Dear design team,

We make handling robots and sell them through dealers, who build them into their customers' cells. We need a six-axis robot arm that lifts turned shafts out of pallet boxes and sets them down at machines all round it. We expect to sell 1,500 a year.

The rating is 180 kg at the flange, tool included, with a reach of 2,702 mm from the swivel axis to the wrist centre. The arm must hold that load at full stretch with its centre of mass 250 mm beyond the flange. We want top speeds of at least 100°/s on the three main axes and 150°/s on the wrist axes. It must swivel half a turn each way. If the swivel runs away at full speed, reach and load, something mechanical must stop it.

Please include a stand, and a tool for shafts of up to 40 kg. Some shafts can be taken by the end; others lie flat and can only be touched from above. Some lean on the box wall, and the tool must push them clear through a 15 mm gap. A pick must repeat within 1 mm, whichever side the arm comes from.

The shoulder should be at least 900 mm above the floor, to reach over box walls. The fixed part may cover 1.2 m by 1.2 m of concrete floor. Arm, stand and tool together may weigh 1,600 kg.

The shops have coolant mist and dust, so we need IP54. The tool flange is ISO 9409-1-125-6-M10. Our own control cabinet supplies 5 kVA at 200 V three-phase through three size 24B heavy-duty connectors; air comes at 6 bar through a 10 mm hose.

Dealers' fitters do the service on site. They must be able to exchange the wrist without stripping the arm, and renew any backup battery without losing position.

Kind regards

The designer's answer:

**What full stretch asks of each joint**

The shoulder stands 325 mm ahead of the swivel axis. With a 1,150 mm lower arm leaning 76°, a 300 mm elbow offset and 1,225 mm to the wrist centre, the reach is 325 + 1,150 sin 76° + √(300² + 1,225²) = 2,702 mm.

The load weighs 180 × 9.81 = 1,766 N. The flange is 225 mm from the wrist centre, so tilt carries 1,766 × 0.475 = 839 N m, plus about 35 N m for the hand. Roll sees the same when the hand points sideways. At the shoulder the load and the arm's own masses come to an estimated 10.4 kN m with the load at the flange. Moving it 250 mm out adds 0.44 kN m.

**Taking half the weight off the shoulder**

A 5.5 kW motor with 35 N m through 231:1 gives 35 × 231 × 0.8 = 6.47 kN m, rated at 6.45. That can't hold 10.8 kN m alone. A counterweight giving 5.6 kN m at 0.6 m would weigh 950 kg and break the mass limit. A gas spring is light, but dealers would have to watch its charge.

I choose three nested steel springs in a drum behind the shoulder. They pull a clevis 230 mm behind the shoulder axis. With the arm upright the pull runs almost through that axis and adds little. There the load asks hardly more of the shoulder than of the elbow, and the motor can hold that alone. At full stretch the springs are squeezed 418 mm: 59 N/mm × 418 mm × 0.227 m = 5.6 kN m. The worst left for the motor is about 5.4 kN m. Neighbouring springs are coiled in opposite hands so that their coils can't mesh.

**Main joints without separate bearings**

Axes 1 to 3 use bought two-stage cycloidal reducers whose main bearings also carry the joint. The lower arm hangs on one side, straight on the reducer faces. At the shoulder, 24 M16 screws on a 230 mm circle hold by friction: 24 × 101 kN × 0.15 × 0.115 m = 42 kN m, above five times the reducer's 7 kN m. A pilot centres each arm and a diamond pin only clocks it.

The elbow needs an estimated 4.3 + 0.44 = 4.74 kN m and its reducer is rated at 4.9. That is the thinnest margin of the six drives. The swivel carries no gravity; its 3,136 N m accelerates an estimated 3,200 kg m² at 1.0 rad/s².

**Wrist motors at the elbow**

Motors at the wrist would save three shafts. But moving three 10 kg motors a metre forward adds 0.3 kN m at the elbow, which then exceeds its rating. So they sit behind the forearm and drive three nested shafts through 30:60 spur gears.

The reducers come last in each chain, so they divide the play of gears and splines. Roll and tilt are rated at 1,000 N m against about 875 needed. Turn is rated at 618 N m; a 40 kg shaft on the tool's side branch asks about 360. The roll reducer sits at the forearm's front, so the forearm and the conduit carrier on it don't roll. Straight bevel gears turn the corners, shimmed for mesh. Gears are turned, hobbed or milled in 16MnCr5 and case-hardened.

**Half a turn each way, with cables inside**

Cables outside the swivel would wrap round it. I lead them up through a hollow reducer, inside a fixed sleeve of 73 mm bore. The motor therefore stands beside the axis and drives through 24 and 72 teeth and 54:1, which makes 162:1. Below the sleeve the harness lies in loose bows on a tray. At least 1.1 m is free to twist, so half a turn gives 180° / 1.1 m = 164° a metre; the cable must be a torsion type rated for 180.

A fixed stop would take away part of the turn. This one slides 54 mm each way in the base. Dog and nose are each 44 mm wide, so 44 mm lets the arm reach 180° from either side and 10 mm, about 2°, remains. Steel tubes at its ends bear the drive's peak of 7,840 N m / 0.298 m = 26 kN. In a crash the leading one folds at an estimated 176 to 204 kN over 50 mm and is then replaced.

**Castings for 1,500 a year**

Welded boxes would need long weld runs and stress relief for every arm. At this volume patterns pay, so nine main pieces are sand-cast ductile iron with cores, 1.5° draft and 3 mm on machined faces. Aluminium would be lighter but has less than half the stiffness for the same section; among the castings, only the wrist's gear case and cover are made of it. The forearm tube, 142 mm across with a 9 mm wall, sees about 2.5 kN m / 118 cm³ = 21 MPa at rest.

**A welded stand and a tool with two ends**

A taller base casting would fix one height for every dealer. A 400 mm pedestal of welded plate puts the shoulder at 1,050 mm, and its top is faced after welding. Twelve M20 anchors hold its 1,070 mm floor plate.

Two tools with a changer would cost time at each pick. One welded aluminium frame carries both: a three-jaw gripper ahead, for shaft ends, and an air-switched magnet with a vee shoe on a side branch, for shafts that lie flat. A steel pin with a 12 mm tip on one finger pushes shafts clear.

**Building and servicing it**

The swivel is built upside down on the turret, with base and sleeve, then turned over. Lower arm, balancer, elbow, forearm and wrist follow. The balancer is closed in a guarded press. The harness is threaded from the elbow down, and its connector plate is wired in the open before it goes in. The tray then closes the base, and the arm is lifted onto its pedestal.

The wrist comes off with the roll reducer: once tool and conduit are free, sixteen M8 screws release it and it slides off three splines. A battery pack keeps the encoders' positions. Its board has a second socket, so a fresh pack is plugged in before the old one is removed.

**Check against the brief**

- 180 kg at 2,702 mm, 250 mm beyond the flange: to be tested. The elbow has only about 3% in hand on estimated masses, so this isn't shown yet. Its moment must be worked out from weighed pieces; above 4.9 kN m it needs a larger reducer.
- Speeds: met, 115°/s at the slowest main axis and 175°/s at the slowest wrist axis. These are top speeds. Above 1,500 rpm the motors are limited by power, so the heaviest lift runs at about 45°/s.
- Half a turn each way: met.
- Runaway swivel: not met yet. The arm brings ½ × 3,200 kg m² × (2.18 rad/s)² = 7.6 kJ, and a motor that still pushes adds up to 26 kN × 0.05 m = 1.3 kJ. So the tube must fold at 200 kN: (7.6 + 1.3) kJ / 0.05 m = 178 kN and an eighth more, since the arm's inertia is estimated. In S235 it would fold at 135 kN and take only 6.75 kJ; the rest would fall on the folded tube and the base as a harder blow. I make it of S355. By yield strength that brings it to 135 kN × 355 / 235 = 204 kN, or 10.2 kJ, but by tensile strength only to 135 kN × 470 / 360 = 176 kN, or 8.8 kJ, and folding steel lies between the two. Folding some tubes in a press must show the force; if it is under 200 kN, the wall must be made thicker. But 204 kN × 0.298 m = 61 kN m then brakes the arm. Dog, base and the main bearings of all joints must bear that too. The swivel's takes most of the 204 kN sideways. The load, 3.18 m out, is braked at 61 kN m / 3,200 kg m² × 3.18 m = 61 m/s², so the wrist sees 180 kg × 61 m/s² × 0.475 m = 5.2 kN m, five times what roll and tilt are rated at. By friction the tilt reducer's case screws hold only about 5.1 kN m and the roll reducer's carrier screws about 4.0, so the stop needs a longer stroke at a lower force, or both joints more grip. Before release all these loads must be worked out and set against the reducer maker's limits, and running the loaded arm into the stop at full speed and reach must show whether they hold.
- 40 kg shafts, by the end or from above: to be tested with the bought gripper and magnet.
- 15 mm gap: met to a depth of 24 mm, the length of the 12 mm tip.
- 1 mm repeat: not met yet. Gear and spline play in the turn drive alone is an estimated 0.7 mm at the magnet's shoe. Roll and swivel can add over 0.1 mm each, which leaves almost nothing for the reducers' own play. Gears and splines need closer fits, and the play of all six drives must be summed before the test.
- Shoulder height: met, 1,050 mm. Floor: met, 1,070 mm.
- Mass: met on estimates. The specification says 1,430 kg, which is my sum of the pieces, so the first arm must be weighed.
- IP54: to be tested; joints have lip seals and O-rings, and the connector box has gaskets.
- Flange, connectors and air: met, with six M10 on a 125 mm circle, three 24B sockets and a fitting for the 10 mm hose. 5 kVA: not met in the heaviest lift, since one large motor alone is rated at 5.5 kW and gives it at 45°/s. The controller must cap the power of all axes together, which slows that lift, and a real cycle must be tested.
- Wrist exchange and battery: met.

One weak spot I can't accept: the rubber stops on shoulder and elbow suit a slow overrun, not a full-speed crash, which could break a stop and throw the load. Before release they must be made to absorb each axis's crash at full speed and load. Each axis's crash energy, the stroke that takes it and the force that castings and bearings can bear have to be worked out first. The model doesn't have this change yet: it still shows the rubber stops.

Weak spots that stay open: the springs work at up to about 810 MPa and must be peened and preset, and their fatigue life has to be worked out. The outside conduit has slack for the job's wrist angles, not for two whole turns, so the controller must keep roll and turn within it. And at the gripper's fingers, 0.81 m from the tilt axis, tilt holds about 120 kg, tool included, not 180; the 20 kg tool with a 40 kg shaft stays below that.

design.py (build123d, millimetres) builds the pieces and their assembly, and ends with product, the parts list, where each made piece names the folder of its shop programs. Its other words: bodies: what moves as one, the first standing still; joins: how the copies of a body hold; joints: a tree, each at 0 in the pose drawn; loops: pins that close a linkage; couples: gears, screws, belts and cables; followers: pushed along until they touch; springs: their two ends; cables: drawn only; order: each copy with the way it comes from, and how far; show: about six seconds of the product at work; stands: false if it is held, hung or bolted down; mounted: what a wall, door or bench holds; pushed: stays until it is moved on; yearly: how many are made in a year; spec: the ratings, loads, sizes and flows of such a product; turn: leaves its place by turning; drives: what moves each axis; tools: tool points with their payload. Part 1 of 5:

FILE: design.py
"""Six-axis handling robot, 180 kg payload, 2702 mm reach, on its pedestal, with dress pack and two-branch tool."""

import functools
import math
from collections import defaultdict, namedtuple

from build123d import *


# ---------------------------------------------------------------- sizes
# In every link X points forward, Y to the robot's left and Z up.
SHOULDER_X, SHOULDER_Z = 325, 650
LOWER_ARM = 1150
ELBOW_RISE = 300
FOREARM = 1225
WRIST = 225
POSE = {1: -156, 2: 17, 3: -24.5, 4: -72, 5: 72, 6: 45}
RANGE = {1: (-180, 180), 2: (-60, 76), 3: (-86, 90), 4: (-360, 360), 5: (-130, 130), 6: (-360, 360)}
SPEED = {1: 125, 2: 115, 3: 125, 4: 182, 5: 175, 6: 265}
# Rated and peak, N m: the lesser of the reducer's rating and motor x ratio x 0.8
TORQUE = {1: (3136, 7840), 2: (6450, 16100), 3: (4900, 12250), 4: (1000, 2500), 5: (1000, 2400), 6: (618, 1500)}
PAYLOAD_KG = 180  # the tool is part of it

DRAFT = 1.5
STOCK = 3  # on cast faces that are machined
PLAY = 0.05  # off the diameter of a pilot or sliding shaft
TIGHT = 0.09  # interference of a bush or plate in a casting
SHRINK = 0.998  # bore of a hub that is pressed on warm, as a share of its shaft
SEAT_TIGHT = 0.012  # interference of a bearing ring in a gear or on its stem
LEAD_IN = 0.5
EDGE_BREAK = 0.5  # on cut edges that a hand meets
TUBE_CORNER = 8
REGISTER = 5  # depth of the recess that takes a reducer's carrier
DOWEL, DOWEL_LENGTH = 10, 20
DIAMOND_LAND, DIAMOND_RELIEF = 1.5, 1  # the pin that clocks a carrier has 0.15 of room each way along the radius, so the pilot alone centres it
GAUGE_PIN = 6  # each axis is at zero when the mastering gauge enters its pair of holes
Buffer = namedtuple("Buffer", "length width height screws screw")
SHOULDER_BUFFER, ELBOW_BUFFER, BUFFER_PLATE = Buffer(90, 40, 36, 40, 8), Buffer(80, 26, 30, 50, 6), 5  # met three degrees past each end of the range

PITCH = {3: 0.5, 4: 0.7, 5: 0.8, 6: 1, 8: 1.25, 10: 1.5, 12: 1.75, 16: 2, 20: 2.5}
CLEARANCE = {3: 3.4, 4: 4.5, 5: 5.5, 6: 6.6, 8: 9, 10: 11, 12: 13.5, 16: 17.5, 20: 22}
CAP_HEAD = {3: (5.5, 2.5), 4: (7, 3), 5: (8.5, 4), 6: (10, 5), 8: (13, 6), 10: (16, 8), 12: (18, 10), 16: (24, 14), 20: (30, 17)}  # ISO 4762: head, socket

# Pedestal
PEDESTAL_H = 400
FLOOR_PLATE, FLOOR_CORNER, FLOOR_T = 1070, 230, 25
WALL_BOX, WALL_T = 736, 10
TOP_PLATE, TOP_T, TOP_STOCK = 760, 28, 2  # faced after welding
PEDESTAL_BORE, FLOOR_OPENING = 580, 690
WALL_H = PEDESTAL_H - FLOOR_T - TOP_T
ANCHOR_LINE, ANCHORS, LEVELLERS = 470, (-290, 0, 290), (-155, 155)

# Base
BASE_HALF, BASE_WAIST, BASE_T = 375, 330, 33
BASE_BOLTS = (270, 320)
BASE_CORNER_HOLE, BASE_DOWEL = 350, (16, 40)
BASE_DOWEL_PROUD, BASE_DIAMOND_PLAY, BASE_DIAMOND_TIGHT = 16, 0.15, 0.025  # a round dowel places the base and a diamond pin clocks it
BASE_DECK_Z, BASE_RIM_Z = 102, 232
BOX_FRONT, BOX_BACK, BOX_HALF, BOX_TOP, BOX_WALL = -348, -465, 160, 320, 9
PANEL_W, PANEL_H, PANEL_T, PANEL_Z, PANEL_CORNER, PANEL_OPENING = 290, 280, 5, 160, 10, (240, 250, 15)
GASKET_T, GASKET_FITTED = 3, 2
SOCKETS, SOCKET_CUTOUT, SOCKET_SCREWS = ((-48, -65), (-48, 0), (-48, 65)), (112, 36), (130, 32)  # heavy-duty connector size 24B
ENTRY_X, ENTRY_Z, ENTRY_CUTOUT, ENTRY_SCREWS, ENTRY_T = -366, 85, (56, 180, 8), (56, 198), 22  # the frame that seals the box and grips each line
ENTRY_FRAME, ENTRY_SEAT, ENTRY_GASKET_T, ENTRY_GASKET_FITTED, PILLAR_H = (76, 214, 6), 6, 6, 4, 75  # it stands on four pillars of the connector plate
HATCH_AT, HATCH, HATCH_OPENING, HATCH_SCREWS = (75, 0), (94, 208, 6), (62, 176, 6), (78, 96)  # the encoder battery's own cover
TRAY_D, TRAY_CIRCLE, TRAY_T = 570, 544, 1.5  # the harness' slack lies on it
BOW_R, BOW_Z, BOW_ANGLE, BOW_LEAD, RISE_R = 85, 29, 55, 12, 80
BUNDLE_R, BUNDLE_ANGLE, TWIST_TOP = 14, {1: 66, -1: 246}, 290  # the left and the right bundle in the sleeve, with axis 1 at zero
POWER_D, WRIST_POWER_D, ENCODER_D, EARTH_D = 21, 13, 8, 6  # 4 x 10 and 4 x 2.5 mm2 with a brake pair and a screen; 10 mm2 for earth
BESIDE = (POWER_D + ENCODER_D) / 2
SLEEVING_D = 16
LINES = {"motor 1": (POWER_D, 65, 99), "motor 2": (POWER_D, 65, 71), "encoder 1": (ENCODER_D, 12, 92), "encoder 2": (ENCODER_D, 12, 78),
         "motor 3": (POWER_D, -65, 71), "wrist motors": (20, -65, 99), "signals": (12, -10, 85), "air": (10, -83, 85)}  # diameter, and y and z in the frame
BOARD_W, BOARD_H, BOARD_T, BOARD_SCREWS, BOARD_AT, STANDOFF_H = 70, 50, 1.6, (60, 40), (0, 47), 10
BOARD_PLUGS = {"J1": (-22, 8), "J2": (-22, -8), "J3": (22, 0)}  # pack, fresh pack, encoders
BATTERY_AT, BATTERY_SCREWS = (0, -39), 76
AIR_AT, EARTH_AT = (-75, -107), (10, -108)
SUMP_D, SUMP_DEPTH = 152, 4  # the swivel reducer's old grease leaves through it
STOP_R, STOP_W, STOP_L, STOP_NOSE, STOP_TRAVEL = 298, 52, 80, (44, 32), 54  # the stop of axis 1 slides, so that the turret can pass 180 degrees either way
STOP_FLOOR_Z, STOP_DECK_Z, STOP_TOP_Z, STOP_PLAY = 149, 201, 249, 0.5
STOP_COVER_W, STOP_COVER_L, STOP_COVER_T, STOP_SCREW_GRID = 95, 310, 20, (30, 72)
CRUSH_D, CRUSH_WALL, CRUSH_L, CRUSH_STROKE, FOLD_ROOM = 35, 4, 76, 50, 46
STOP_PAD_T, STOP_PAD_SPIGOT, STOP_PAD_SEAT = 4, 10, 6
STOP_TROUGH_L = STOP_L + 2 * (CRUSH_STROKE + STOP_PAD_T + STOP_TRAVEL)
STOP_HOUSING_HALF, DUCT_HALF = 165, 135
DOG_1_W, DOG_1_Z = 44, 224

# Turret
TURRET_Z = 240
RIM_R, RIM_TOP, RIM_T, RIM_HOLES_R = 322, 270, 18, 292
TURRET_WALL = 30
RING_2, DOGS_2 = 240, 218
GAUGE_2, MARK_OFFSET = (56, 252), 19  # the gauge hole from the shoulder, and each zero mark from its hole
WEB_Y, WEB_T, WEB_BACK, WEB_TOP = -115, 13, 60, 610  # a second web closes the wall's foot into a box
LEAD_WINDOW = (160, 232, 335, 415)
BUTTRESS, BUTTRESS_Y = ((28, -215), (-16, -302), (70, -290), (124, -227), (93, -184)), -196  # end stop of axis 2, from the shoulder
MOTOR_FACE_Y = 55
MOTOR_1_ANGLE, MOTOR_1_Z = 68, 365
PIVOT_X, PIVOT_Z, BALANCER_Y = -305, 578, -190
PIVOT_HALF = 198  # from the drum's axis to the outer face of each arm
SLEEVE_D, SLEEVE_BORE, SLEEVE_FLANGE, SLEEVE_CIRCLE, SLEEVE_TOP = 80, 73, 112, 98, 307
SLEEVE_NOSE, SLEEVE_CONE, SLEEVE_TRACK = 75.5, 7, 25  # lead-in to DIN 3760, and the hardened, plunge-ground end that the lip runs on
LINER_BORE, LINER_LIP, LINER_LENGTH = 68, 3, 12
SLEEVE_SEAL_Z = 302

# Lower arm
ARM_IN, ARM_PARTING, ARM_OUT, ARM_TOP_OUT, ARM_SCOOP = -150, -205, -300, -232, -174
ARM_WALL, ARM_EDGE, ARM_FLOOR = 10, 16, 28
ARM_BOSS, ARM_TOP_BOSS = 182, 125
CRANK_X, CRANK_Z = -230, -15
HORN_ANGLE = 25
CLEVIS_GAP, CLEVIS_IN, CLEVIS_OUT, CLEVIS_CAP, CLEVIS_CIRCLE = 54, -122, -250, 88, 66
ARM_HOLE_Z, ARM_HOLE_D = 727, 58
ARM_WINDOWS, WINDOW_D, COVER_D, COVER_CIRCLE, COVER_T = ((60, 370), (38, 620)), 84, 124, 106, 2
ARM_CLIPS = ((-45, 450), (-55, 760))
CLIP_OFFSET, CLIP_D = 34, 44
GUARD_X, GUARD_Z, GUARD_W, GUARD_FOOT, GUARD_LEG, GUARD_SCREWS = -100, 300, 100, 50, 62, 70

# Balancer
DRUM_R, DRUM_FRONT, DRUM_BACK, DRUM_MOUTH, DRUM_BOSS = 145, 295, -215, 244, 155
DRUM_PLATE_T, DRUM_SPIGOT, DRUM_CIRCLE = 18, 6, 267
LID_D, LID_CIRCLE, LID_T = 190, 168, 3
ROD_D, ROD_LENGTH, ROD_THREAD = 36, 482, 20
EYE_R, EYE_W, EYE_NOSE, EYE_THREAD, EYE_PITCH, EYE_PIN, EYE_PIN_X = 42, 50, 72, 34, 2, (6, 50), -52  # the rod is screwed into the eye and pinned
BUSH_D, BUSH_LENGTH, BUSH_FLANGE, BUSH_FLANGE_T = 52, 60, 76, 14
DISC_D, DISC_T, DISC_HUB = 236, 10, 28
PIN_D, PIN_SEAT, PIN_CAP, PIN_CAP_T, PIN_CIRCLE = 40, 50, 110, 12, 88
PIN_CONE_D, PIN_CONE_L = 46.4, 3.2  # leads the trunnion pin into its seal's lip, to DIN 3760
SPRINGS = {"Outer spring": (232, 21, 7.5), "Middle spring": (182, 17, 9.5), "Inner spring": (140, 13, 12.5)}  # outside, wire, active coils
SPRING_HANDS = dict(zip(SPRINGS, ("right", "left", "right")))  # neighbours cross, so their coils can't mesh
SPRING_PRELOAD, SPRING_STEP = 190, 4  # squeeze with the arm upright; each spring has a step of its own at both ends

# Elbow housing and forearm
RING_3, DOGS_3, ELBOW_WALL = 193, 181, 30
LUGS_3, LUG_3_R, LUG_3_H = ((23, 53), (123, 153)), 169, 108  # the two end stops of axis 3: from and to which angle
DOG_3 = ((54, -191), (41, -163))  # a flank of the dog that meets them, from the elbow
GAUGE_3 = (-22, -186)
GEARBOX_BACK, GEARBOX_IN, GEARBOX_FRONT, GEARBOX_HALF, GEARBOX_TOP = 270, 292, 392, 145, 458
FOREARM_BACK, FOREARM_FRONT = 420, 968
FOREARM_R, FOREARM_WALL, FOREARM_FLANGE, FOREARM_FLANGE_T, FOREARM_PILOT, FOREARM_SPIGOT, FOREARM_CIRCLE = 71, 9, 108, 18, 150, 8, 192
FOREARM_STEP_X = 555
RETAINER_D, RETAINER_BORE, RETAINER_CIRCLE, RETAINER_T, RETAINER_NIP = 108, 62, 88, 4, 0.05  # it clamps the roll tube's bearing, which stands proud by the nip
HARNESS_HOLE, JUNCTION_Y, JUNCTION_SCREWS = (285, 112), 112, 76
JUNCTION_BODY, JUNCTION_H, JUNCTION_EDGE, BOOT_WALL, BOOT_L = (50, 102, 18), 46, 13, 2, 20
GLAND_AT, GLAND_SCREWS, GLAND_D, GLAND_H, GLAND_BELL = (305, -96, 128), 76, 62, 28, 7  # the trunk's clamp on the far side
LINING_D, LINING_L = 49, 40  # the necks of gland and junction line the two cast holes
CARRIER_W, CARRIER_H, CARRIER_WALL, CARRIER_BACK, CARRIER_FRONT, CARRIER_Z, CARRIER_POSTS = 70, 50, 4, 445, 935, 102, (525, 840)
BRACKET_T, BRACKET_BEND = 5, 5
SHELF_BACK, SHELF_FRONT, SHELF_FAR, SHELF_NEAR, SHELF_SKIRT = 275, 500, -60, 110, 34

# Wrist
HEAD_R, HEAD_ROOM, NECK_R, NECK_FLANGE, NECK_FLANGE_T = 74, 66, 46, 76, 24
NECK_CHAMFER = 12  # clears the last reducer at full tilt
# The neck flows into the head, and stays low where the hand passes: x, from y, to y, half height, corner
NECK_FLARE = ((-130, -43, 43, 43, 42), (-108, -47, 49, 46.5, 42), (-88, -52, 58, 47, 36), (-70, -57, 66, 47.5, 30), (-54, -60, 69, 52.5, 30), (-34, -57, 66, 63, 36))
FLARE_FILLET = 2
TILT_SEAT_Y, TURN_SEAT_X = 70, 162
TRUNNION_D, TRUNNION_ROOT, TRUNNION_END, LAY_SPIGOT = 80, -82, -108, 74
TRACK_L, TRACK_NOSE, TRACK_CONE = 15, 85.3, 4.5  # a hardened, plunge-ground ring for the trunnion's seal; lead-in to DIN 3760
BEVEL_SHOULDER, BEVEL_CLIP = 66, 98  # the pair of bearings on a bevel shaft, from its apex
NEEDLE_SEAT, STEM_SHOULDER, STEM_CLIP, STEM_END, TURN_STEM_END = 70, 120, 132, 138, 88  # the stems of the two bevels in the neck, from their apex
SHIM = 0.5  # picked in steps of 0.02: behind each bevel to set its mesh, and behind each bearing to leave it no float
CASE_IN, CASE_FLOOR, CASE_OUT, CASE_R, CASE_ROOM, CASE_SCREWS_R = -86, -110, -128, 78, 64, 70.5
CASE_BOLTS = ((118, 52), (148, 40), (148, -40), (118, -52))
CAP_R, CAP_IN, CAP_OUT = 100, 112, 156
FLANGE_D, FLANGE_CIRCLE, FLANGE_PILOT, FLANGE_T = 160, 125, 80, 16  # ISO 9409-1-125-6-M10

# Tool
TOOL_PLATE_T, BEAM, BEAM_WALL, BEAM_END = 12, 60, 6, 425
BRANCH_W, BRANCH_WALL, BRANCH_AT, BRANCH_END = 40, 4, 72, 585
END_PLATE_T, GRIPPER_D, GRIPPER_H, GRIPPER_CIRCLE = 12, 160, 100, 125
MAGNET_PLATE, MAGNET_SCREWS = (84, 110), (48, 74)
GUSSET, GUSSET_T = 70, 6
FINGER_L, FINGER_W, FINGER_H, FINGER_FOOT, FINGER_SCREWS = 105, 40, 60, 18, (42, 68)
FINGER_PIN_X, FINGER_PIN = 104, ((36, 10), (26, 38), (12, 62))
LEAD_D, LEAD_CLIP_OFFSET, LEAD_CLIPS, BRANCH_HOLES = 5, 9, (285, 510), 465  # the magnet's sensor lead; places along the branch
COUPLER_L = 44  # in the gripper's sensor lead

# Gearing
Key = namedtuple("Key", "width height length sunk")
LOW_KEY, SMALL_KEY = Key(6, 4, 16, 2.5), Key(5, 5, 12, 3)  # DIN 6885-3 and DIN 6885-1
EYE_SLOT = Key(6.2, 9, 10, 9)  # the pin is tight in the rod and lies in a slot of the eye at each end, so it goes in at any half turn of the thread
Spur = namedtuple("Spur", "module teeth width")
SWIVEL_PINION, CENTRE_GEAR = Spur(2.5, 24, 28), Spur(2.5, 72, 25)
WRIST_PINION, WRIST_WHEEL, TRANSFER_GEAR = Spur(2, 30, 16), Spur(2, 60, 16), Spur(2, 59, 14)
WRIST_STAGE = -WRIST_WHEEL.teeth / WRIST_PINION.teeth
Bevel = namedtuple("Bevel", "module teeth width front back hub")  # mitre gears; front and back from the apex
TILT_BEVEL, TURN_BEVEL = Bevel(3.5, 24, 11, 37, 60 - SHIM, 44), Bevel(3.5, 15, 10, 22, 36 - SHIM, 28)
BEVEL_STUB = {5: 30, 6: 15}  # on the inputs of the last two reducers
# Off the tooth of each gear, so a pair has twice as much: the teeth run as hardened, and it covers what they move in the quench and the play of the pilots
PRESSURE_ANGLE, BACKLASH, BEVEL_BACKLASH, SPLINE_PLAY = 20, 0.1, 0.08, 0.12
WHEEL_X = {4: 342, 5: 320, 6: 298}  # rear faces of the three wrist wheels
MOTOR_ANGLE = {4: 180, 5: 63, 6: 297}  # round the forearm, from straight down
Shaft = namedtuple("Shaft", "d wall seat back shoulder front key key_at spline")  # nested in the forearm; places along it
SHAFTS = {4: Shaft(48, 7, 45, 382, 424, 951, LOW_KEY, 396, Spur(1, 46, 28)),
          5: Shaft(32, 6, 30, 342, 372, 1117, LOW_KEY, 352, Spur(1, 30, 32)),
          6: Shaft(18, 0, 15, 283, 333, 1165, SMALL_KEY, 306, Spur(0.6, 28, 30))}
HOB_RUN_OUT = 12  # a neck behind each spline
CENTRE_GEAR_Z, CENTRE_GEAR_PILOT, CENTRE_GEAR_CIRCLE, CENTRE_GEAR_WEB = 261, 96, 116, 12
WASHER_T = 4

# Motors and reducers are built to the robot maker's drawing, so shafts and bolt circles aren't those of a stock catalogue
Motor = namedtuple("Motor", "name square plate pilot circle screw body stator brake encoder shaft shoulder reach key plug kg")
LARGE_MOTOR = Motor("AC servo motor 5.5 kW 200 V 42 A, 35 N m rated, 88 peak, 4500 rpm, with 24 V spring brake and absolute encoder",
                    180, 18, 114.3, 200, 12, 172, 165, 222, 262, 32, 15, 80, Key(10, 8, 50, 5), 40, 26)
SMALL_MOTOR = Motor("AC servo motor 2 kW 200 V 18 A, 12.7 N m rated, 32 peak, 4500 rpm, with 24 V spring brake and absolute encoder",
                    130, 12, 110, 145, 8, 124, 125, 175, 210, 22, 12, 55, Key(6, 4, 32, 2.5), 32, 10)

# Two-stage cycloidal reducers with their own main bearings and lip seal
# At a friction of 0.15 the bolt circles of shoulder, elbow and tilt hold an emergency stop, five times the rated torque: 42, 25 and 5.2 kN m at the carrier, 36, 29 and 5.1 at the case
Reducer = namedtuple("Reducer", "name ratio od pilot spigot flange height hub case_circle case_count case_screw out_circle out_count out_screw sun bore kg")
REDUCER = {
    1: Reducer("hollow cycloidal reducer size 320, 54 to 1, 3136 N m", 54, 440, 370, 8, 42, 115, 330, 410, 16, 12, 270, 12, 16, 104, 84, 78),
    2: Reducer("cycloidal reducer size 700, 231 to 1, 7000 N m", 231, 395, 335, 12, 42, 120, 270, 367, 24, 12, 230, 24, 16, 48, 16, 95),
    3: Reducer("cycloidal reducer size 500, 193 to 1, 4900 N m", 193, 325, 270, 12, 42, 120, 210, 298, 24, 12, 180, 18, 16, 48, 16, 57),
    4: Reducer("hollow cycloidal reducer size 100, 51 to 1, 1000 N m", 51, 196, 160, 8, 28, 62, 140, 179, 16, 8, 122, 15, 10, 48, 35, 11),
    6: Reducer("cycloidal reducer size 60, 36 to 1, 620 N m", 36, 170, 136, 6, 24, 47, 120, 153, 12, 8, 100, 12, 8, 22, 0, 7),
}
REDUCER[5] = REDUCER[4]
REDUCER[4] = REDUCER[5]._replace(name=REDUCER[5].name + ", through-bolt carrier", out_circle=118, out_count=12)
O_RING_CORD, O_RING_GROOVE = 2, (1.5, 2.8)
FACE_SEAL = {1: 157, 2: 146, 3: 96, 4: 132, 5: 96}  # bore of the O-ring in each open carrier's face
BALL_BEARING = {"6002": (15, 32, 9), "6005": (25, 47, 12), "6206": (30, 62, 16), "6816": (80, 100, 10), "16006": (30, 55, 9), "6302": (15, 42, 13), "6908": (40, 62, 12), "6909": (45, 68, 12)}
ROLLER_BEARING = {"22206": (30, 62, 20)}  # spherical, so it follows the balancer's arms as they give
NEEDLE_BEARING = {"HK2516": (25, 32, 16), "HK4020": (40, 47, 20), "HK4520": (45, 52, 20)}
NEEDLES = {"HK2516": (2.5, 26), "HK4020": (2.5, 41), "HK4520": (2.5, 45)}  # diameter, count
PIVOT_SEAL, EYE_SEAL, ROD_WIPER, LIP_SQUEEZE = (50, 62, 7), (40, 47, 4), (36, 44, 4), 0.5
SHIMS = {15: 21, 22: 32, 25: 35, 30: 42, 40: 50, 55: 62}  # bore, outside; DIN 988 but for the last, which is a bearing shim for outer rings
SHAFT_SEALS, SHAFT_TRACK, TRACK_GRIND = {5: (32, 52, 7), 6: (18, 35, 7)}, 12, 0.1  # between the nested shafts; each track is ground within h11 of its bar
ROLL_PILOT, ROLL_PILOT_L, ROLL_PILOT_CONE = 40, 10, (0.8, 2.5)  # the roll tube's tip, for the O-ring in the reducer's socket
SLEEVE_SEAL, ROLL_SEAL, TRUNNION_SEAL = (80, 100, 10), (55, 72, 8), (90, 110, 7)
SEAL_PLATE_D, SEAL_PLATE_T, SEAL_PLATE_DEPTH = 154, 10, 30  # keeps the roll reducer's grease out of the forearm
CIRCLIP_GROOVE, CIRCLIP_T = (65, 2.15), 2  # DIN 472, 62 x 2
STEM_GROOVE, STEM_CIRCLIP_T = (37.5, 1.85), 1.75  # DIN 471, 40 x 1.75
GROOVE_OFFSET, STEM_GROOVE_OFFSET = SHIM + CIRCLIP_T - CIRCLIP_GROOVE[1], SHIM + STEM_CIRCLIP_T - STEM_GROOVE[1]  # from the bearing: its shim holds the circlip on the far flank


def centres(a, b):
    return a.module * (a.teeth + b.teeth) / 2


def polar(r, degrees):
    return r * math.cos(math.radians(degrees)), r * math.sin(math.radians(degrees))


MOTOR_1_X, MOTOR_1_Y = polar(centres(SWIVEL_PINION, CENTRE_GEAR), MOTOR_1_ANGLE)
LAY_X = centres(TRANSFER_GEAR, TRANSFER_GEAR)
NECK_BACK = FOREARM_FRONT + REDUCER[4].height - FOREARM
ROLL_SOCKET, ROLL_SOCKET_RING = (15, 43), 12.5  # floor and mouth of the spline in the roll reducer's input, and its O-ring
THROUGH_BOLT_SEAT = 7  # of the screws in the roll reducer's carrier

# ---------------------------------------------------------------- modelling aids
WAY = {"+X": (1, 0, 0), "-X": (-1, 0, 0), "+Y": (0, 1, 0), "-Y": (0, -1, 0), "+Z": (0, 0, 1), "-Z": (0, 0, -1)}
FLIP = Rot(180, 0, 0)
ON_FLOOR = (Align.CENTER, Align.CENTER, Align.MIN)


def at(x=0, y=0, z=0, way="+Z", ref=None):
    """A place whose own Z points along way, and whose own X along ref."""
    ref = ref or {"+X": "-Z", "-X": "+Z"}.get(way, "+X")
    return Plane((x, y, z), WAY[ref], WAY[way]).location


def side(y):
    """A sketch place across Y: its own X and Y are the link's X and Z, and heights run toward -Y."""
    return at(y=y, way="-Y")


def up(place, z):
    return [up(p, z) for p in place] if isinstance(place, list) else place * Pos(0, 0, z)


def spots(place, points):
    return [place * Pos(x, y) for x, y in points]


def circle(place, d, count, start=0, step=None):
    return spots(place, [polar(d / 2, start + k * (step or 360 / count)) for k in range(count)])


def grid(place, w, h):
    return spots(place, [(-w / 2, -h / 2), (w / 2, -h / 2), (w / 2, h / 2), (-w / 2, h / 2)])


def four_ways(points):
    """Points, with whatever follows their x and y, repeated at each quarter turn."""
    return [(c * p[0] - s * p[1], s * p[0] + c * p[1], *p[2:]) for c, s in ((1, 0), (0, 1), (-1, 0), (0, -1)) for p in points]


def bounded(bends):
    """The face inside a run of corners (one point) and arcs (three points), joined by straight lines."""
    edges = []
    for this, following in zip(bends, bends[1:] + bends[:1]):
        if len(this) == 3:
            edges.append(Edge.make_three_point_arc(*this))
        if (this[-1] - following[0]).length > 1e-6:
            edges.append(Edge.make_line(this[-1], following[0]))
    face = Face(Wire(edges))
    return face if face.normal_at().Z > 0 else bounded([bend[::-1] for bend in bends[::-1]])


def outline(*corners):
    """A polygon; a third number rounds that corner."""
    points, bends = [Vector(*c[:2]) for c in corners], []
    for k, (corner, p) in enumerate(zip(corners, points)):
        if len(corner) == 2:
            bends.append([p])
            continue
        a, b = (points[k - 1] - p).normalized(), (points[(k + 1) % len(points)] - p).normalized()
        half = math.acos(a.dot(b)) / 2
        run = corner[2] / math.tan(half)
        bends.append([p + a * run, p + (a + b).normalized() * corner[2] * (1 / math.sin(half) - 1), p + b * run])
    return bounded(bends)


def oblong(x0, x1, y0, y1, r):
    return outline((x0, y0, r), (x1, y0, r), (x1, y1, r), (x0, y1, r))


def centred(w, h, r):
    return oblong(-w / 2, w / 2, -h / 2, h / 2, r)


def belt(*wheels):
    """The outline that runs anticlockwise over circles (x, y, r); a negative radius is a hollow."""
    headings = []
    for (x0, y0, r0), (x1, y1, r1) in zip(wheels, wheels[1:] + wheels[:1]):
        headings.append(math.degrees(math.atan2(y1 - y0, x1 - x0) - math.acos((r0 - r1) / math.hypot(x1 - x0, y1 - y0))))
    bends = []
    for k, (x, y, r) in enumerate(wheels):
        sweep = (headings[k] - headings[k - 1]) % 360 - 360 * (r < 0)
        bends.append([Vector(x, y) + Vector(*polar(r, headings[k - 1] + sweep * f)) for f in (0, 0.5, 1)])
    return bounded(bends)


def slab(place, face, height, edge=0, draft=DRAFT):
    """An outline drawn out with draft, its far edge rounded; a negative height goes the other way."""
    with BuildPart() as part:
        extrude(face, abs(height), taper=draft)
        if edge:
            fillet(part.faces().sort_by(Axis.Z)[-1].edges(), edge)
    return place * (part.part if height > 0 else part.part.mirror(Plane.XY))


def flank(place, a, b, height):
    """The middle of a slab's drafted side between two corners of its anticlockwise outline; X runs up the side."""
    along = Rot(0, 0, math.degrees(math.atan2(b[1] - a[1], b[0] - a[0])))
    return place * Pos((a[0] + b[0]) / 2, (a[1] + b[1]) / 2) * along * Rot(90 - DRAFT, 0, 0) * Pos(0, height) * Rot(0, 0, 90)


def parted(place, face, height):
    """An outline on the parting, drawn out both ways with draft."""
    return slab(place, face, height) + slab(place, face, -height)


def parted_oblong(x0, x1, y0, y1, r):
    """An oblong across the parting at y = 0, its ends drafted both ways."""
    a, b = (abs(y) * math.tan(math.radians(DRAFT)) for y in (y0, y1))
    return outline((x0 + a, y0, r), (x1 - a, y0, r), (x1, 0), (x1 - b, y1, r), (x0 + b, y1, r), (x0, 0))


def spun(place, *profile):
    """A profile of (radius, height) corners revolved about the place's Z."""
    with BuildPart() as part:
        revolve(Plane.XZ * outline(*profile), Axis.Z)
    return place * part.part


def boss(place, d, height, edge=3, draft=3):
    """A round cast boss, d across at its top, which lies at place."""
    return spun(place, (0, 0), (d / 2, 0, edge), (d / 2 + height * math.tan(math.radians(draft)), -height), (0, -height))


def rod(place, d, z0, z1):
    return spun(place, (0, z0), (d / 2, z0), (d / 2, z1), (0, z1))


def steps(start, *runs, bore=0, chamfer=LEAD_IN):
    """The profile of a turned piece from runs (diameter, up to height), both ends chamfered outside and inside."""
    points, z = [], start
    for d, to in runs:
        points += [(d / 2, z), (d / 2, to)]
        z = to
    (r0, _), (r1, _), r = points[0], points[-1], bore / 2
    outside = [(r0 - chamfer, start), (r0, start + chamfer), *points[1:-1], (r1, z - chamfer), (r1 - chamfer, z)]
    return outside + ([(r + chamfer, z), (r, z - chamfer), (r, start + chamfer), (r + chamfer, start)] if bore else [(0, z), (0, start)])


def bores(start, *runs):
    """The inside of such a profile, from runs (diameter, up to height); it follows the outside."""
    (r0, z0), *middle, (r1, z1) = steps(start, *runs)[:-2]
    return [(r1 + 2 * LEAD_IN, z1), *middle[::-1], (r0 + 2 * LEAD_IN, z0)]


# Machined features. The Z of each place points out of the metal, toward the tool.
Seat = namedtuple("Seat", "places d height island fit", defaults=(0, False))  # a round face or bore, from its floor; a fit has a lead-in
Flat = namedtuple("Flat", "places length width height")  # an open face
Groove = namedtuple("Groove", "places d height island", defaults=(0,))  # an undercut
Trough = namedtuple("Trough", "places length width height")  # a closed pocket, from its floor
Slot = namedtuple("Slot", "places key")  # a keyway in a shaft, from its floor
Drilled = namedtuple("Drilled", "places d depth")
Reamed = namedtuple("Reamed", "places d depth")
Tapped = namedtuple("Tapped", "places d depth pitch", defaults=(0,))
TROUGH_CORNER, REAM_RUN_OUT, TAP_RUN_OUT = 10.5, 2, 2  # the last in pitches


def cutter(cut):
    """The room that one feature takes."""
    here = Location()
    if isinstance(cut, Flat):
        return Solid.make_box(cut.length, cut.width, cut.height, Plane((-cut.length / 2, -cut.width / 2, 0)))
    if isinstance(cut, Trough):
        return slab(here, centred(cut.length, cut.width, TROUGH_CORNER), cut.height, draft=0)
    if isinstance(cut, Slot):
        return make_key(cut.key)
    r = cut.d / 2
    if isinstance(cut, Drilled):
        return rod(here, cut.d, -cut.depth, 0)
    if isinstance(cut, Reamed):
        return rod(here, cut.d, -cut.depth - REAM_RUN_OUT, 0)
    if isinstance(cut, Tapped):
        pitch = cut.pitch or PITCH[cut.d]
        floor = -cut.depth - TAP_RUN_OUT * pitch
        return spun(here, (0, 0), (r, 0), (r, -cut.depth), (r - pitch / 2, -cut.depth), (r - pitch / 2, floor), (0, floor))
    inner, h, c = cut.island / 2, cut.height, LEAD_IN
    if isinstance(cut, Groove) or not cut.fit:
        return spun(here, (inner, 0), (r, 0), (r, h), (inner, h))
    if inner:
        return spun(here, (inner, 0), (r, 0), (r, h), (inner - c, h), (inner, h - c))
    return spun(here, (0, 0), (r, 0), (r, h - c), (r + c, h), (0, h))


def machine(cuts):
    """Cuts the features out of the part that is being built."""
    if cuts:
        add([place * room for cut, room in zip(cuts, map(cutter, cuts)) for place in cut.places], mode=Mode.SUBTRACT)


def screw_holes(places, d, depth):
    return Drilled(places, CLEARANCE[d], depth + 1)


def grease_port(places, depth, thread=10):
    """M10 x 1, spot-faced."""
    return [Seat(places, 18, 6), Tapped(places, 10, thread, 1), Drilled(places, 8, depth)]


def gauge_hole(place, depth=8):
    return Reamed([place], GAUGE_PIN, depth)


def buffer_holes(b, places):
    return Tapped([p for place in places for p in circle(place, b.screws, 2)], b.screw, 14)


def case_bolts(g, place):
    return circle(place, g.case_circle, g.case_count, 180 / g.case_count)


def carrier_bolts(g, place):
    if g is REDUCER[4]:  # in fours, between the planets
        return [p for start in (31.5, 151.5, 271.5) for p in circle(place, g.out_circle, g.out_count // 3, start, 19)]
    if g is REDUCER[5]:  # the dowel takes one place of the circle
        return circle(place, g.out_circle, g.out_count + 1)[1:]
    return circle(place, g.out_circle, g.out_count, 180 / g.out_count)


def carrier_dowel(g, place):
    return spots(place, [(g.out_circle / 2 - (g.out_screw if g.out_screw > 10 else 0), 0)])


def case_seat(g, place, stock=STOCK + 1):
    """Face, pilot bore and threads for a reducer's case."""
    return [Seat([place], g.od + 12, stock), Seat([up(place, -g.spigot - 1)], g.pilot, g.spigot + 1, fit=True),
            Tapped(case_bolts(g, place), g.case_screw, 1.75 * g.case_screw)]


def carrier_seat(g, place, floor, rim, stock=STOCK + 1, lead_in=True):
    """Register, dowel hole and bolt holes for a reducer's carrier."""
    return [Seat([up(place, REGISTER)], rim, stock), Seat([place], g.hub, REGISTER, fit=lead_in),
            screw_holes(carrier_bolts(g, place), g.out_screw, floor + STOCK), Reamed(carrier_dowel(g, place), DOWEL, DOWEL_LENGTH / 2 + 1 if floor > 18 else floor + 1)]


def motor_seat(m, place, depth):
    """Pilot bore, threads and the way through for a motor's shaft and pinion."""
    return [Seat([up(place, -7)], m.pilot, 7, fit=True), Seat([up(place, -depth)], m.shaft + 50, depth - 7), Tapped(circle(place, m.circle, 4, 45), m.screw, m.screw + 8)]


Casting = namedtuple("Casting", "metal cores")  # cores: the sand bodies with their prints


# ---------------------------------------------------------------- pedestal
BASE_BOLT_SPOTS = four_ways([BASE_BOLTS, BASE_BOLTS[::-1]])
ANCHOR_SPOTS = four_ways([(ANCHOR_LINE, y) for y in ANCHORS])
LEVELLER_SPOTS = four_ways([(ANCHOR_LINE, y) for y in LEVELLERS])
FLOOR_PLATE_CUTS = [screw_holes(spots(at(z=FLOOR_T), ANCHOR_SPOTS), 20, FLOOR_T), Tapped(spots(at(z=FLOOR_T), LEVELLER_SPOTS), 20, FLOOR_T + 6)]
BASE_CORNERS = four_ways([(BASE_CORNER_HOLE, BASE_CORNER_HOLE)])
BASE_DOWELS = BASE_CORNERS[::2]
PEDESTAL_EARTH = at(-368, -182, TOP_T)
TOP_PLATE_CUTS = [Tapped(spots(at(z=TOP_T), BASE_BOLT_SPOTS), 20, TOP_T + 6), Reamed(spots(at(z=TOP_T), BASE_DOWELS), BASE_DOWEL[0], TOP_T + 1), Tapped([PEDESTAL_EARTH], 6, 14)]


def make_floor_plate():
    half, short = FLOOR_PLATE / 2, FLOOR_PLATE / 2 - FLOOR_CORNER
    with BuildPart() as plate:
        with BuildSketch():
            add(outline(*four_ways([(half, -short, 15), (half, short, 15)])))
            RectangleRounded(FLOOR_OPENING, FLOOR_OPENING, 40, mode=Mode.SUBTRACT)
        extrude(amount=FLOOR_T)
        chamfer(plate.edges().filter_by(Plane.XY), EDGE_BREAK)
        machine(FLOOR_PLATE_CUTS)
    return plate.part


def make_pedestal_wall():
    with BuildPart() as wall:
        with BuildSketch():
            Rectangle(WALL_BOX - WALL_T, WALL_H, align=Align.MIN)
        extrude(amount=WALL_T)
        chamfer(wall.edges().filter_by(Axis.Y), EDGE_BREAK)
    return wall.part


def make_top_plate():
    with BuildPart() as plate:
        with BuildSketch():
            RectangleRounded(TOP_PLATE, TOP_PLATE, 15)
            Circle(PEDESTAL_BORE / 2, mode=Mode.SUBTRACT)
        extrude(amount=TOP_T)
        chamfer(plate.edges().filter_by(Plane.XY), EDGE_BREAK)
        machine(TOP_PLATE_CUTS)
    return plate.part


# ---------------------------------------------------------------- base
BASE_SEAT = at(z=TURRET_Z - REDUCER[1].height) * Rot(0, 0, POSE[1])
BASE_FLOOR = TURRET_Z - REDUCER[1].height - BASE_DECK_Z
BASE_UNDER = at(z=BASE_DECK_Z, way="-Z")
SLEEVE_GROOVE = at(z=BASE_DECK_Z + 12)
BASE_WASHERS = spots(at(z=BASE_T - 2), BASE_BOLT_SPOTS)
BASE_PIN_HOLES = four_ways([(345, 308), (308, 345), (294, 294)])
BASE_MARK = at(-MARK_OFFSET, -RIM_HOLES_R, 76, ref="-Y")
DRAIN_OUTLET = at(45, -279, 56)
DRAIN_ENDS = [at(SUMP_D / 2 - 8, 0, BASE_DECK_Z, "-Z"), DRAIN_OUTLET * at(z=-24, way="-Z")]
ENTRY = at(ENTRY_X, 0, ENTRY_Z, "-X")
BOX_EARTHS = [at(ENTRY_X, y, 190, "-X", ref) for y, ref in ((-60, "+Z"), (-95, "-Z"))]
FOOT_EARTH = at(-295, -230, BASE_T) * Rot(0, 0, -40)
STOP_TROUGH, STOP_COVER = (at(-STOP_R, 0, z, ref="+Y") for z in (STOP_FLOOR_Z, STOP_DECK_Z))
STOP_SCREWS = [(k * STOP_SCREW_GRID[0], way * STOP_SCREW_GRID[1] / 2) for k in range(-3, 4) for way in (-1, 1)]
TRAY = at(z=BOX_WALL, way="-Z")
TRAY_SPOTS = circle(TRAY, TRAY_CIRCLE, 4, 45)
PANEL = at(BOX_BACK, 0, PANEL_Z, "-X")
PANEL_SCREWS = [(x * (PANEL_H / 2 - 10), y * (PANEL_W / 2 - 10)) for x in (-1, 0, 1) for y in (-1, 0, 1) if x or y]
BASE_CUTS = {
    "left sole": [Flat([at(-45, 195, 0, "-Z")], 860, 400, STOCK + 1)],
    "right sole": [Flat([at(-45, -195, 0, "-Z")], 860, 400, STOCK + 1)],
    "under the deck": [Seat([BASE_UNDER], 310, STOCK + 1), Tapped(circle(BASE_UNDER, SLEEVE_CIRCLE, 4, 45), 6, 12), Tapped(DRAIN_ENDS[:1], 10, BASE_FLOOR, 1)],
    "panel face": [Flat([PANEL * Rot(0, 0, 90)], 2 * BOX_HALF + 10, BOX_TOP + 10, STOCK + 1)],
    "reducer seat": [*carrier_seat(REDUCER[1], BASE_SEAT, BASE_FLOOR, 366), Seat([at(z=BASE_DECK_Z - 1)], SLEEVE_D + PLAY, BASE_FLOOR - SUMP_DEPTH + 1, fit=True),
                     Groove([SLEEVE_GROOVE], SLEEVE_D + 2 * O_RING_GROOVE[0], O_RING_GROOVE[1]), Seat([up(BASE_SEAT, -SUMP_DEPTH)], SUMP_D, SUMP_DEPTH),
                     Trough([STOP_COVER], 2 * (STOP_HOUSING_HALF + TROUGH_CORNER), STOP_COVER_W + 2, STOCK), Tapped(spots(STOP_COVER, STOP_SCREWS), 10, 24),
                     Trough([STOP_TROUGH], STOP_TROUGH_L, STOP_W + STOP_PLAY, STOP_DECK_Z - STOP_FLOOR_Z)],
    "left feet": [Seat([p for p in BASE_WASHERS if p.position.Y > 0], 40, 4)],
    "right feet": [Seat([p for p in BASE_WASHERS if p.position.Y < 0], 40, 4)],
    "jig": [screw_holes(BASE_WASHERS, 20, BASE_T), Reamed(spots(at(z=BASE_T), BASE_CORNERS), BASE_DOWEL[0], BASE_T + 1),
            Drilled(spots(at(z=BASE_T), BASE_PIN_HOLES), 14, BASE_T + 1), Tapped([DRAIN_OUTLET], 10, 27, 1), gauge_hole(BASE_MARK * Pos(0, MARK_OFFSET)),
            Tapped([*spots(PANEL, PANEL_SCREWS), *BOX_EARTHS, FOOT_EARTH, *TRAY_SPOTS], 6, 12), Tapped([BASE_MARK], 5, 10)],
}


@functools.cache
def base_casting():
    sole = at(z=-STOCK)
    edge = [(BASE_HALF, -235, 30), (BASE_WAIST, -165, 30), (BASE_WAIST, -90, 60), (350, 0, 280), (BASE_WAIST, 90, 60), (BASE_WAIST, 165, 30),
            (BASE_HALF, 235, 30), (BASE_HALF, BASE_HALF, 25)]
    seat, under_stop = BASE_SEAT.position.Z, [(-250, 70, 40), (-215, STOP_HOUSING_HALF - 14, 10), (BOX_FRONT, STOP_HOUSING_HALF - 14, 12)]
    box = slab(sole, oblong(BOX_BACK - 80, BOX_FRONT, -BOX_HALF, BOX_HALF, 26), BOX_TOP + STOCK, 12)
    with BuildPart() as core:  # the connector box, the cable duct and the hollow under the deck
        add(box & slab(up(PANEL, STOCK), centred(600, 600, 1), 99, draft=0))
        add(slab(up(PANEL, STOCK), centred(*PANEL_OPENING), -33, draft=0))
        add(slab(at(z=BOX_WALL), oblong(BOX_BACK + 18, BOX_FRONT - BOX_WALL, -BOX_HALF + BOX_WALL, BOX_HALF - BOX_WALL, 20), BOX_TOP - 2 * BOX_WALL, 8))
        add(slab(ENTRY, oblong(-46, 140, -114, 114, 12), -20, draft=0), mode=Mode.SUBTRACT)
        add(slab(ENTRY, centred(*ENTRY_CUTOUT), -30, draft=0))
        add(slab(at(z=BOX_WALL), outline(*under_stop, *[(x, -y, r) for x, y, r in under_stop[::-1]]), STOP_FLOOR_Z - 2 * BOX_WALL - 2, 8))
        add(slab(at(z=BOX_WALL), oblong(BOX_FRONT + 20, -170, -DUCT_HALF, DUCT_HALF, 12), 88, 8))
        add(spun(at(), (0, BASE_DECK_Z - STOCK), (152, BASE_DECK_Z - STOCK), (160, BASE_DECK_Z + 5), (243, BASE_DECK_Z + 5, 10), (249, 39, 12), (297, 36, 8), (301, -STOCK), (296, -40), (0, -40)))
        add(slab(up(BASE_MARK, -46), oblong(-52, 0, -6, MARK_OFFSET - 2, 6), 29, 4))  # it hollows the zero mark's block
        add([boss(at(-236, y, STOP_DECK_Z - 15), 34, 96, 8, 2) for y in (-120, 120)])  # and the corners of the stop's housing
        add([boss(DRAIN_ENDS[1], 22, 10, 1), *[boss(place, 22, 34, 2, 5) for place in TRAY_SPOTS]], mode=Mode.SUBTRACT)
    with BuildPart() as base:
        add(slab(sole, outline(*four_ways(edge)), BASE_T + STOCK, 5))
        add(spun(at(), (0, 20), (312, 20), (310, 50, 8), (262, 54, 14), (246, BASE_RIM_Z, 4), (0, BASE_RIM_Z)))
        add(box)
        add(slab(sole, oblong(BOX_FRONT - 30, -170, -STOP_HOUSING_HALF, STOP_HOUSING_HALF, 15), STOP_DECK_Z + 2 * STOCK, 2))
        add(slab(up(STOP_COVER, STOCK), centred(STOP_TROUGH_L - 2 * STOCK, STOP_W - 2 * STOCK, 8), STOP_FLOOR_Z - STOP_DECK_Z), mode=Mode.SUBTRACT)
        add(slab(sole, oblong(BOX_BACK + 6, BOX_FRONT - 15, -BOX_HALF - 2, -BOX_HALF + 24, 9), 272))  # pad for the rating plate
        add(slab(up(BASE_MARK, -40), oblong(-45, 16, -18, MARK_OFFSET + 10, 5), 40, 2))
        add(boss(DRAIN_OUTLET, 34, 10, 1))
        add(spun(at(), (0, seat + STOCK), (161, seat + STOCK), (162, seat + REGISTER + STOCK), (178, seat + REGISTER + STOCK), (181, seat - 2, 4),
                 (228, seat - 2, 10), (232, BASE_RIM_Z + 1), (0, BASE_RIM_Z + 1)), mode=Mode.SUBTRACT)
        add(core.part, mode=Mode.SUBTRACT)
    return Casting(base.part, [core.part])


def finished(casting, cuts):
    """A casting with all its features cut, set-up by set-up."""
    with BuildPart() as part:
        add(casting.metal)
        for features in cuts.values():
            machine(features)
    return part.part


def make_base():
    return finished(base_casting(), BASE_CUTS)


SOCKET_SPOTS = [p for xy in SOCKETS for p in grid(at(*xy, PANEL_T), *SOCKET_SCREWS)]
BATTERY_SPOTS = circle(at(*BATTERY_AT, 0, "-Z"), BATTERY_SCREWS, 2, 90)
BOARD_SEAT = at(*BOARD_AT, 0, "-Z", "+Y")
BOARD_SPOTS = grid(BOARD_SEAT, *BOARD_SCREWS)
EARTH_SPOT = at(*EARTH_AT, 0, "-Z", "-X")
PILLAR_SPOTS = grid(at(ENTRY_Z - PANEL_Z, way="-Z"), *ENTRY_SCREWS)
HATCH_SEAT = at(*HATCH_AT, PANEL_T)
HATCH_HOLES = [(way * HATCH_SCREWS[0] / 2, k * HATCH_SCREWS[1]) for way in (-1, 1) for k in (-1, 0, 1)]
PANEL_CUTS = [Tapped([EARTH_SPOT], 6, PANEL_T + 2), Tapped(SOCKET_SPOTS, 4, PANEL_T + 2), Tapped(PILLAR_SPOTS + spots(HATCH_SEAT, HATCH_HOLES), 5, PANEL_T + 2), Tapped([at(*AIR_AT, PANEL_T)], 16, PANEL_T + 3, 1)]
BATTERY_COVER_CUTS = [Tapped(BATTERY_SPOTS, 4, PANEL_T + 2), Tapped(BOARD_SPOTS, 3, PANEL_T + 2)]


def make_connector_plate():
    with BuildPart() as plate:
        with BuildSketch():
            RectangleRounded(PANEL_H, PANEL_W, PANEL_CORNER)
            with Locations(*PANEL_SCREWS):
                Circle(CLEARANCE[6] / 2, mode=Mode.SUBTRACT)
            with Locations(*SOCKETS):
                RectangleRounded(*SOCKET_CUTOUT, 3, mode=Mode.SUBTRACT)
            with Locations(HATCH_AT):
                RectangleRounded(*HATCH_OPENING, mode=Mode.SUBTRACT)
        extrude(amount=PANEL_T)
        machine(PANEL_CUTS)
    return plate.part

def make_battery_cover():
    with BuildPart() as cover:
        with BuildSketch():
            RectangleRounded(*HATCH)
            with Locations(*HATCH_HOLES):
                Circle(CLEARANCE[5] / 2, mode=Mode.SUBTRACT)
        extrude(amount=PANEL_T)
        machine(BATTERY_COVER_CUTS)
    return cover.part


Gasket = namedtuple("Gasket", "outside opening holes screw thickness")
GASKETS = {"Panel gasket": Gasket((PANEL_H, PANEL_W, PANEL_CORNER), PANEL_OPENING, PANEL_SCREWS, 6, GASKET_T),
           "Battery gasket": Gasket(HATCH, HATCH_OPENING, HATCH_HOLES, 5, GASKET_T),
           "Entry gasket": Gasket(ENTRY_FRAME, ENTRY_CUTOUT, [], None, ENTRY_GASKET_T)}


def make_gasket(name):
    g = GASKETS[name]
    with BuildPart() as gasket:  # closed-cell foam
        with BuildSketch():
            RectangleRounded(*g.outside)
            RectangleRounded(*g.opening, mode=Mode.SUBTRACT)
            if g.holes:
                with Locations(*g.holes):
                    Circle(CLEARANCE[g.screw] / 2, mode=Mode.SUBTRACT)
        extrude(amount=g.thickness)
    return gasket.part


STOP_FOOT_H = STOP_DECK_Z - STOP_FLOOR_Z - STOP_PLAY
STOP_SOCKET = CRUSH_L - CRUSH_STROKE
STOP_ENDS = [at(way * (STOP_L / 2 - STOP_SOCKET), 0, STOP_FOOT_H / 2, face) for way, face in ((1, "+X"), (-1, "-X"))]
STOP_CUTS = {
    "nose": [Flat([at(z=STOP_FOOT_H) * Rot(0, 0, 90 * k) * Pos(0, STOP_NOSE[1 - k % 2] / 2 + 40) for k in range(4)], STOP_L + 10, 80, STOP_TOP_Z - STOP_FLOOR_Z - STOP_FOOT_H)],
    **{name: [Seat([up(place, 2)], FOLD_ROOM, STOP_SOCKET - 2), Seat([place], CRUSH_D + STOP_PLAY, 2), Tapped([place], 6, 12)] for name, place in zip(("first socket", "second socket"), STOP_ENDS)},
}
STOP_COVER_SEATS = spots(at(z=STOP_COVER_T - 10), STOP_SCREWS)
STOP_COVER_CUTS = [Trough([at(z=-1)], STOP_TROUGH_L - STOP_L + STOP_NOSE[0] + 16, STOP_NOSE[1] + 2, STOP_COVER_T + 1), Seat(STOP_COVER_SEATS, 17, 10), screw_holes(STOP_COVER_SEATS, 10, STOP_COVER_T - 10)]


def make_swivel_stop():
    with BuildPart() as stop:
        Box(STOP_L, STOP_W, STOP_TOP_Z - STOP_FLOOR_Z, align=ON_FLOOR)
        for features in STOP_CUTS.values():
            machine(features)
    return stop.part


def make_crush_tube():
    with BuildPart() as tube:  # normalised seamless tube
        with BuildSketch():
            Circle(CRUSH_D / 2)
            Circle(CRUSH_D / 2 - CRUSH_WALL, mode=Mode.SUBTRACT)
        extrude(amount=CRUSH_L)
    return tube.part


def make_stop_cover():
    with BuildPart() as cover:
        Box(STOP_COVER_L, STOP_COVER_W, STOP_COVER_T, align=ON_FLOOR)
        machine(STOP_COVER_CUTS)
    return cover.part


def make_battery_board():
    with BuildPart() as board:
        with BuildSketch():
            Rectangle(BOARD_W, BOARD_H)
            with GridLocations(*BOARD_SCREWS, 2, 2):
                Circle(1.6, mode=Mode.SUBTRACT)
        extrude(amount=BOARD_T)
    return board.part


def turned(profile, cuts=()):
    with BuildPart() as part:
        with BuildSketch(Plane.XZ):
            add(outline(*profile))
        revolve(axis=Axis.Z)
        machine(cuts)
    return part.part


SLEEVE_L = SLEEVE_TOP - BASE_DECK_Z
SLEEVE_LEAD_IN = [(SLEEVE_D / 2, SLEEVE_L - SLEEVE_CONE), (SLEEVE_NOSE / 2, SLEEVE_L)]
SLEEVE_PROFILE = [*steps(-7, (SLEEVE_FLANGE, 0), (SLEEVE_D, SLEEVE_L), chamfer=1)[:4], *SLEEVE_LEAD_IN, *steps(-7, (SLEEVE_D, SLEEVE_L), bore=SLEEVE_BORE, chamfer=0.3)[4:]]
LINER_PROFILE = [(SLEEVE_NOSE / 2 - 0.1, -LINER_LIP), (SLEEVE_NOSE / 2, 0), (SLEEVE_BORE / 2 - PLAY, 0), (SLEEVE_BORE / 2 - 0.3, LINER_LENGTH, 0.5),
                 (LINER_BORE / 2 + LEAD_IN, LINER_LENGTH), (LINER_BORE / 2, 0), (LINER_BORE / 2 + LEAD_IN, -LINER_LIP, 3)]  # a bell mouth at each end of the sleeve
SLEEVE_SCREWS = circle(at(z=-7, way="-Z"), SLEEVE_CIRCLE, 4, 45)
SLEEVE_CUTS = [screw_holes(SLEEVE_SCREWS, 6, 7)]


def make_cable_sleeve():
    return turned(SLEEVE_PROFILE, SLEEVE_CUTS)


def make_sleeve_liner():
    return turned(LINER_PROFILE)


# ---------------------------------------------------------------- turret
SEAT_1 = at(z=TURRET_Z, way="-Z")
SEAT_2 = at(SHOULDER_X, -TURRET_WALL, SHOULDER_Z, "-Y")
MOTOR_1 = at(MOTOR_1_X, MOTOR_1_Y, MOTOR_1_Z, ref="+Y")
MOTOR_2 = at(SHOULDER_X, MOTOR_FACE_Y, SHOULDER_Z, "+Y", "-Z")
PIVOTS = [at(PIVOT_X, BALANCER_Y + PIVOT_HALF, PIVOT_Z, "+Y"), at(PIVOT_X, BALANCER_Y - PIVOT_HALF, PIVOT_Z, "-Y")]
RIM_HOLES = circle(at(z=RIM_TOP), 2 * RIM_HOLES_R, 6, 30, 15) + circle(at(z=RIM_TOP), 2 * RIM_HOLES_R, 4, -75, 15)
RIM_BOLT = at(*polar(RIM_HOLES_R + 14, 155), RIM_TOP + 10)
RING_2_HOLES = [p * FLIP for p in circle(up(SEAT_2, -TURRET_WALL), 2 * DOGS_2, 14, -41, 15)]  # for the optional blocks that narrow the range
BUTTRESS_FOOT = up(SEAT_2, -TURRET_WALL)
SHOULDER_STOPS = [flank(BUTTRESS_FOOT, *BUTTRESS[:2], SHOULDER_BUFFER.width / 2 - CLEVIS_IN) * Rot(0, 0, 90), flank(BUTTRESS_FOOT, *BUTTRESS[3:], -BUTTRESS_Y - SHOULDER_BUFFER.length / 2 - 2)]
TURRET_MARK = at(SHOULDER_X + GAUGE_2[0] - MARK_OFFSET, 0, SHOULDER_Z + GAUGE_2[1], "+Y", "+Z")
PORTS_1 = spots(at(z=314), [(-93, 106), (-122, 72)])
PORT_2 = at(SHOULDER_X - 40, 26, SHOULDER_Z + 160)
LIFTING_BOSS = at(-103, 205, 298)
TRUNK_CLIP = at(93, -212, 335) * Rot(0, 0, 55)
LEAD_CLIP = at(LEAD_WINDOW[0] + 36 - CLIP_OFFSET, 92, 354)


def pivot_seat(place):
    return [Seat([place], 150, STOCK + 1), Seat([up(place, -44)], PIN_SEAT, 44, fit=True), Tapped(circle(place, PIN_CIRCLE, 4, 45), 8, 16)]


TURRET_CUTS = {
    "swivel seat": [*case_seat(REDUCER[1], SEAT_1), Seat([at(z=SLEEVE_SEAL_Z - 11, way="-Z")], 128, 5),
                    Seat([at(z=SLEEVE_SEAL_Z, way="-Z")], SLEEVE_SEAL[1], 11, fit=True)],
    "swivel motor pad": [Flat([MOTOR_1 * Rot(0, 0, 90)], 190, 185, STOCK + 1), *motor_seat(LARGE_MOTOR, MOTOR_1, 24), *grease_port(PORTS_1, 30), Tapped([LIFTING_BOSS], 16, 22)],
    "shoulder grease port": grease_port([PORT_2], 78),
    "shoulder seat": [*case_seat(REDUCER[2], SEAT_2), *pivot_seat(PIVOTS[1])],
    "shoulder motor pad": [Seat([MOTOR_2], 250, STOCK + 1), *motor_seat(LARGE_MOTOR, MOTOR_2, 40), *pivot_seat(PIVOTS[0])],
    "jig": [Tapped(RIM_HOLES, 10, RIM_T + 4), Tapped(RING_2_HOLES, 10, TURRET_WALL + 4), Tapped([TURRET_MARK], 5, 10), Tapped([TRUNK_CLIP, LEAD_CLIP], 6, 12), Tapped([RIM_BOLT], 12, RIM_T + 14),
            buffer_holes(SHOULDER_BUFFER, SHOULDER_STOPS), gauge_hole(at(0, -RIM_HOLES_R, RIM_TOP - RIM_T, "-Z"), 12), gauge_hole(TURRET_MARK * Pos(0, MARK_OFFSET), TURRET_WALL),
            Tapped(spots(at(y=18, way="+Y"), [(x, -z) for x in (-105, -188) for z in (535, 585)]), 12, 18)],  # the last for fork pockets
}


def kidney(r0, r1, a0, a1):
    """A window that follows the rim from angle a0 to a1."""
    middle, bulge = (a0 + a1) / 2, math.cos(math.radians(a1 - a0) / 4)
    return outline((*polar(r0, a0), 12), (*polar(r1, a0), 12), (*polar(r1 / bulge, middle), 150), (*polar(r1, a1), 20), (*polar(r0, a1), 20), (*polar(r0, middle), 100))
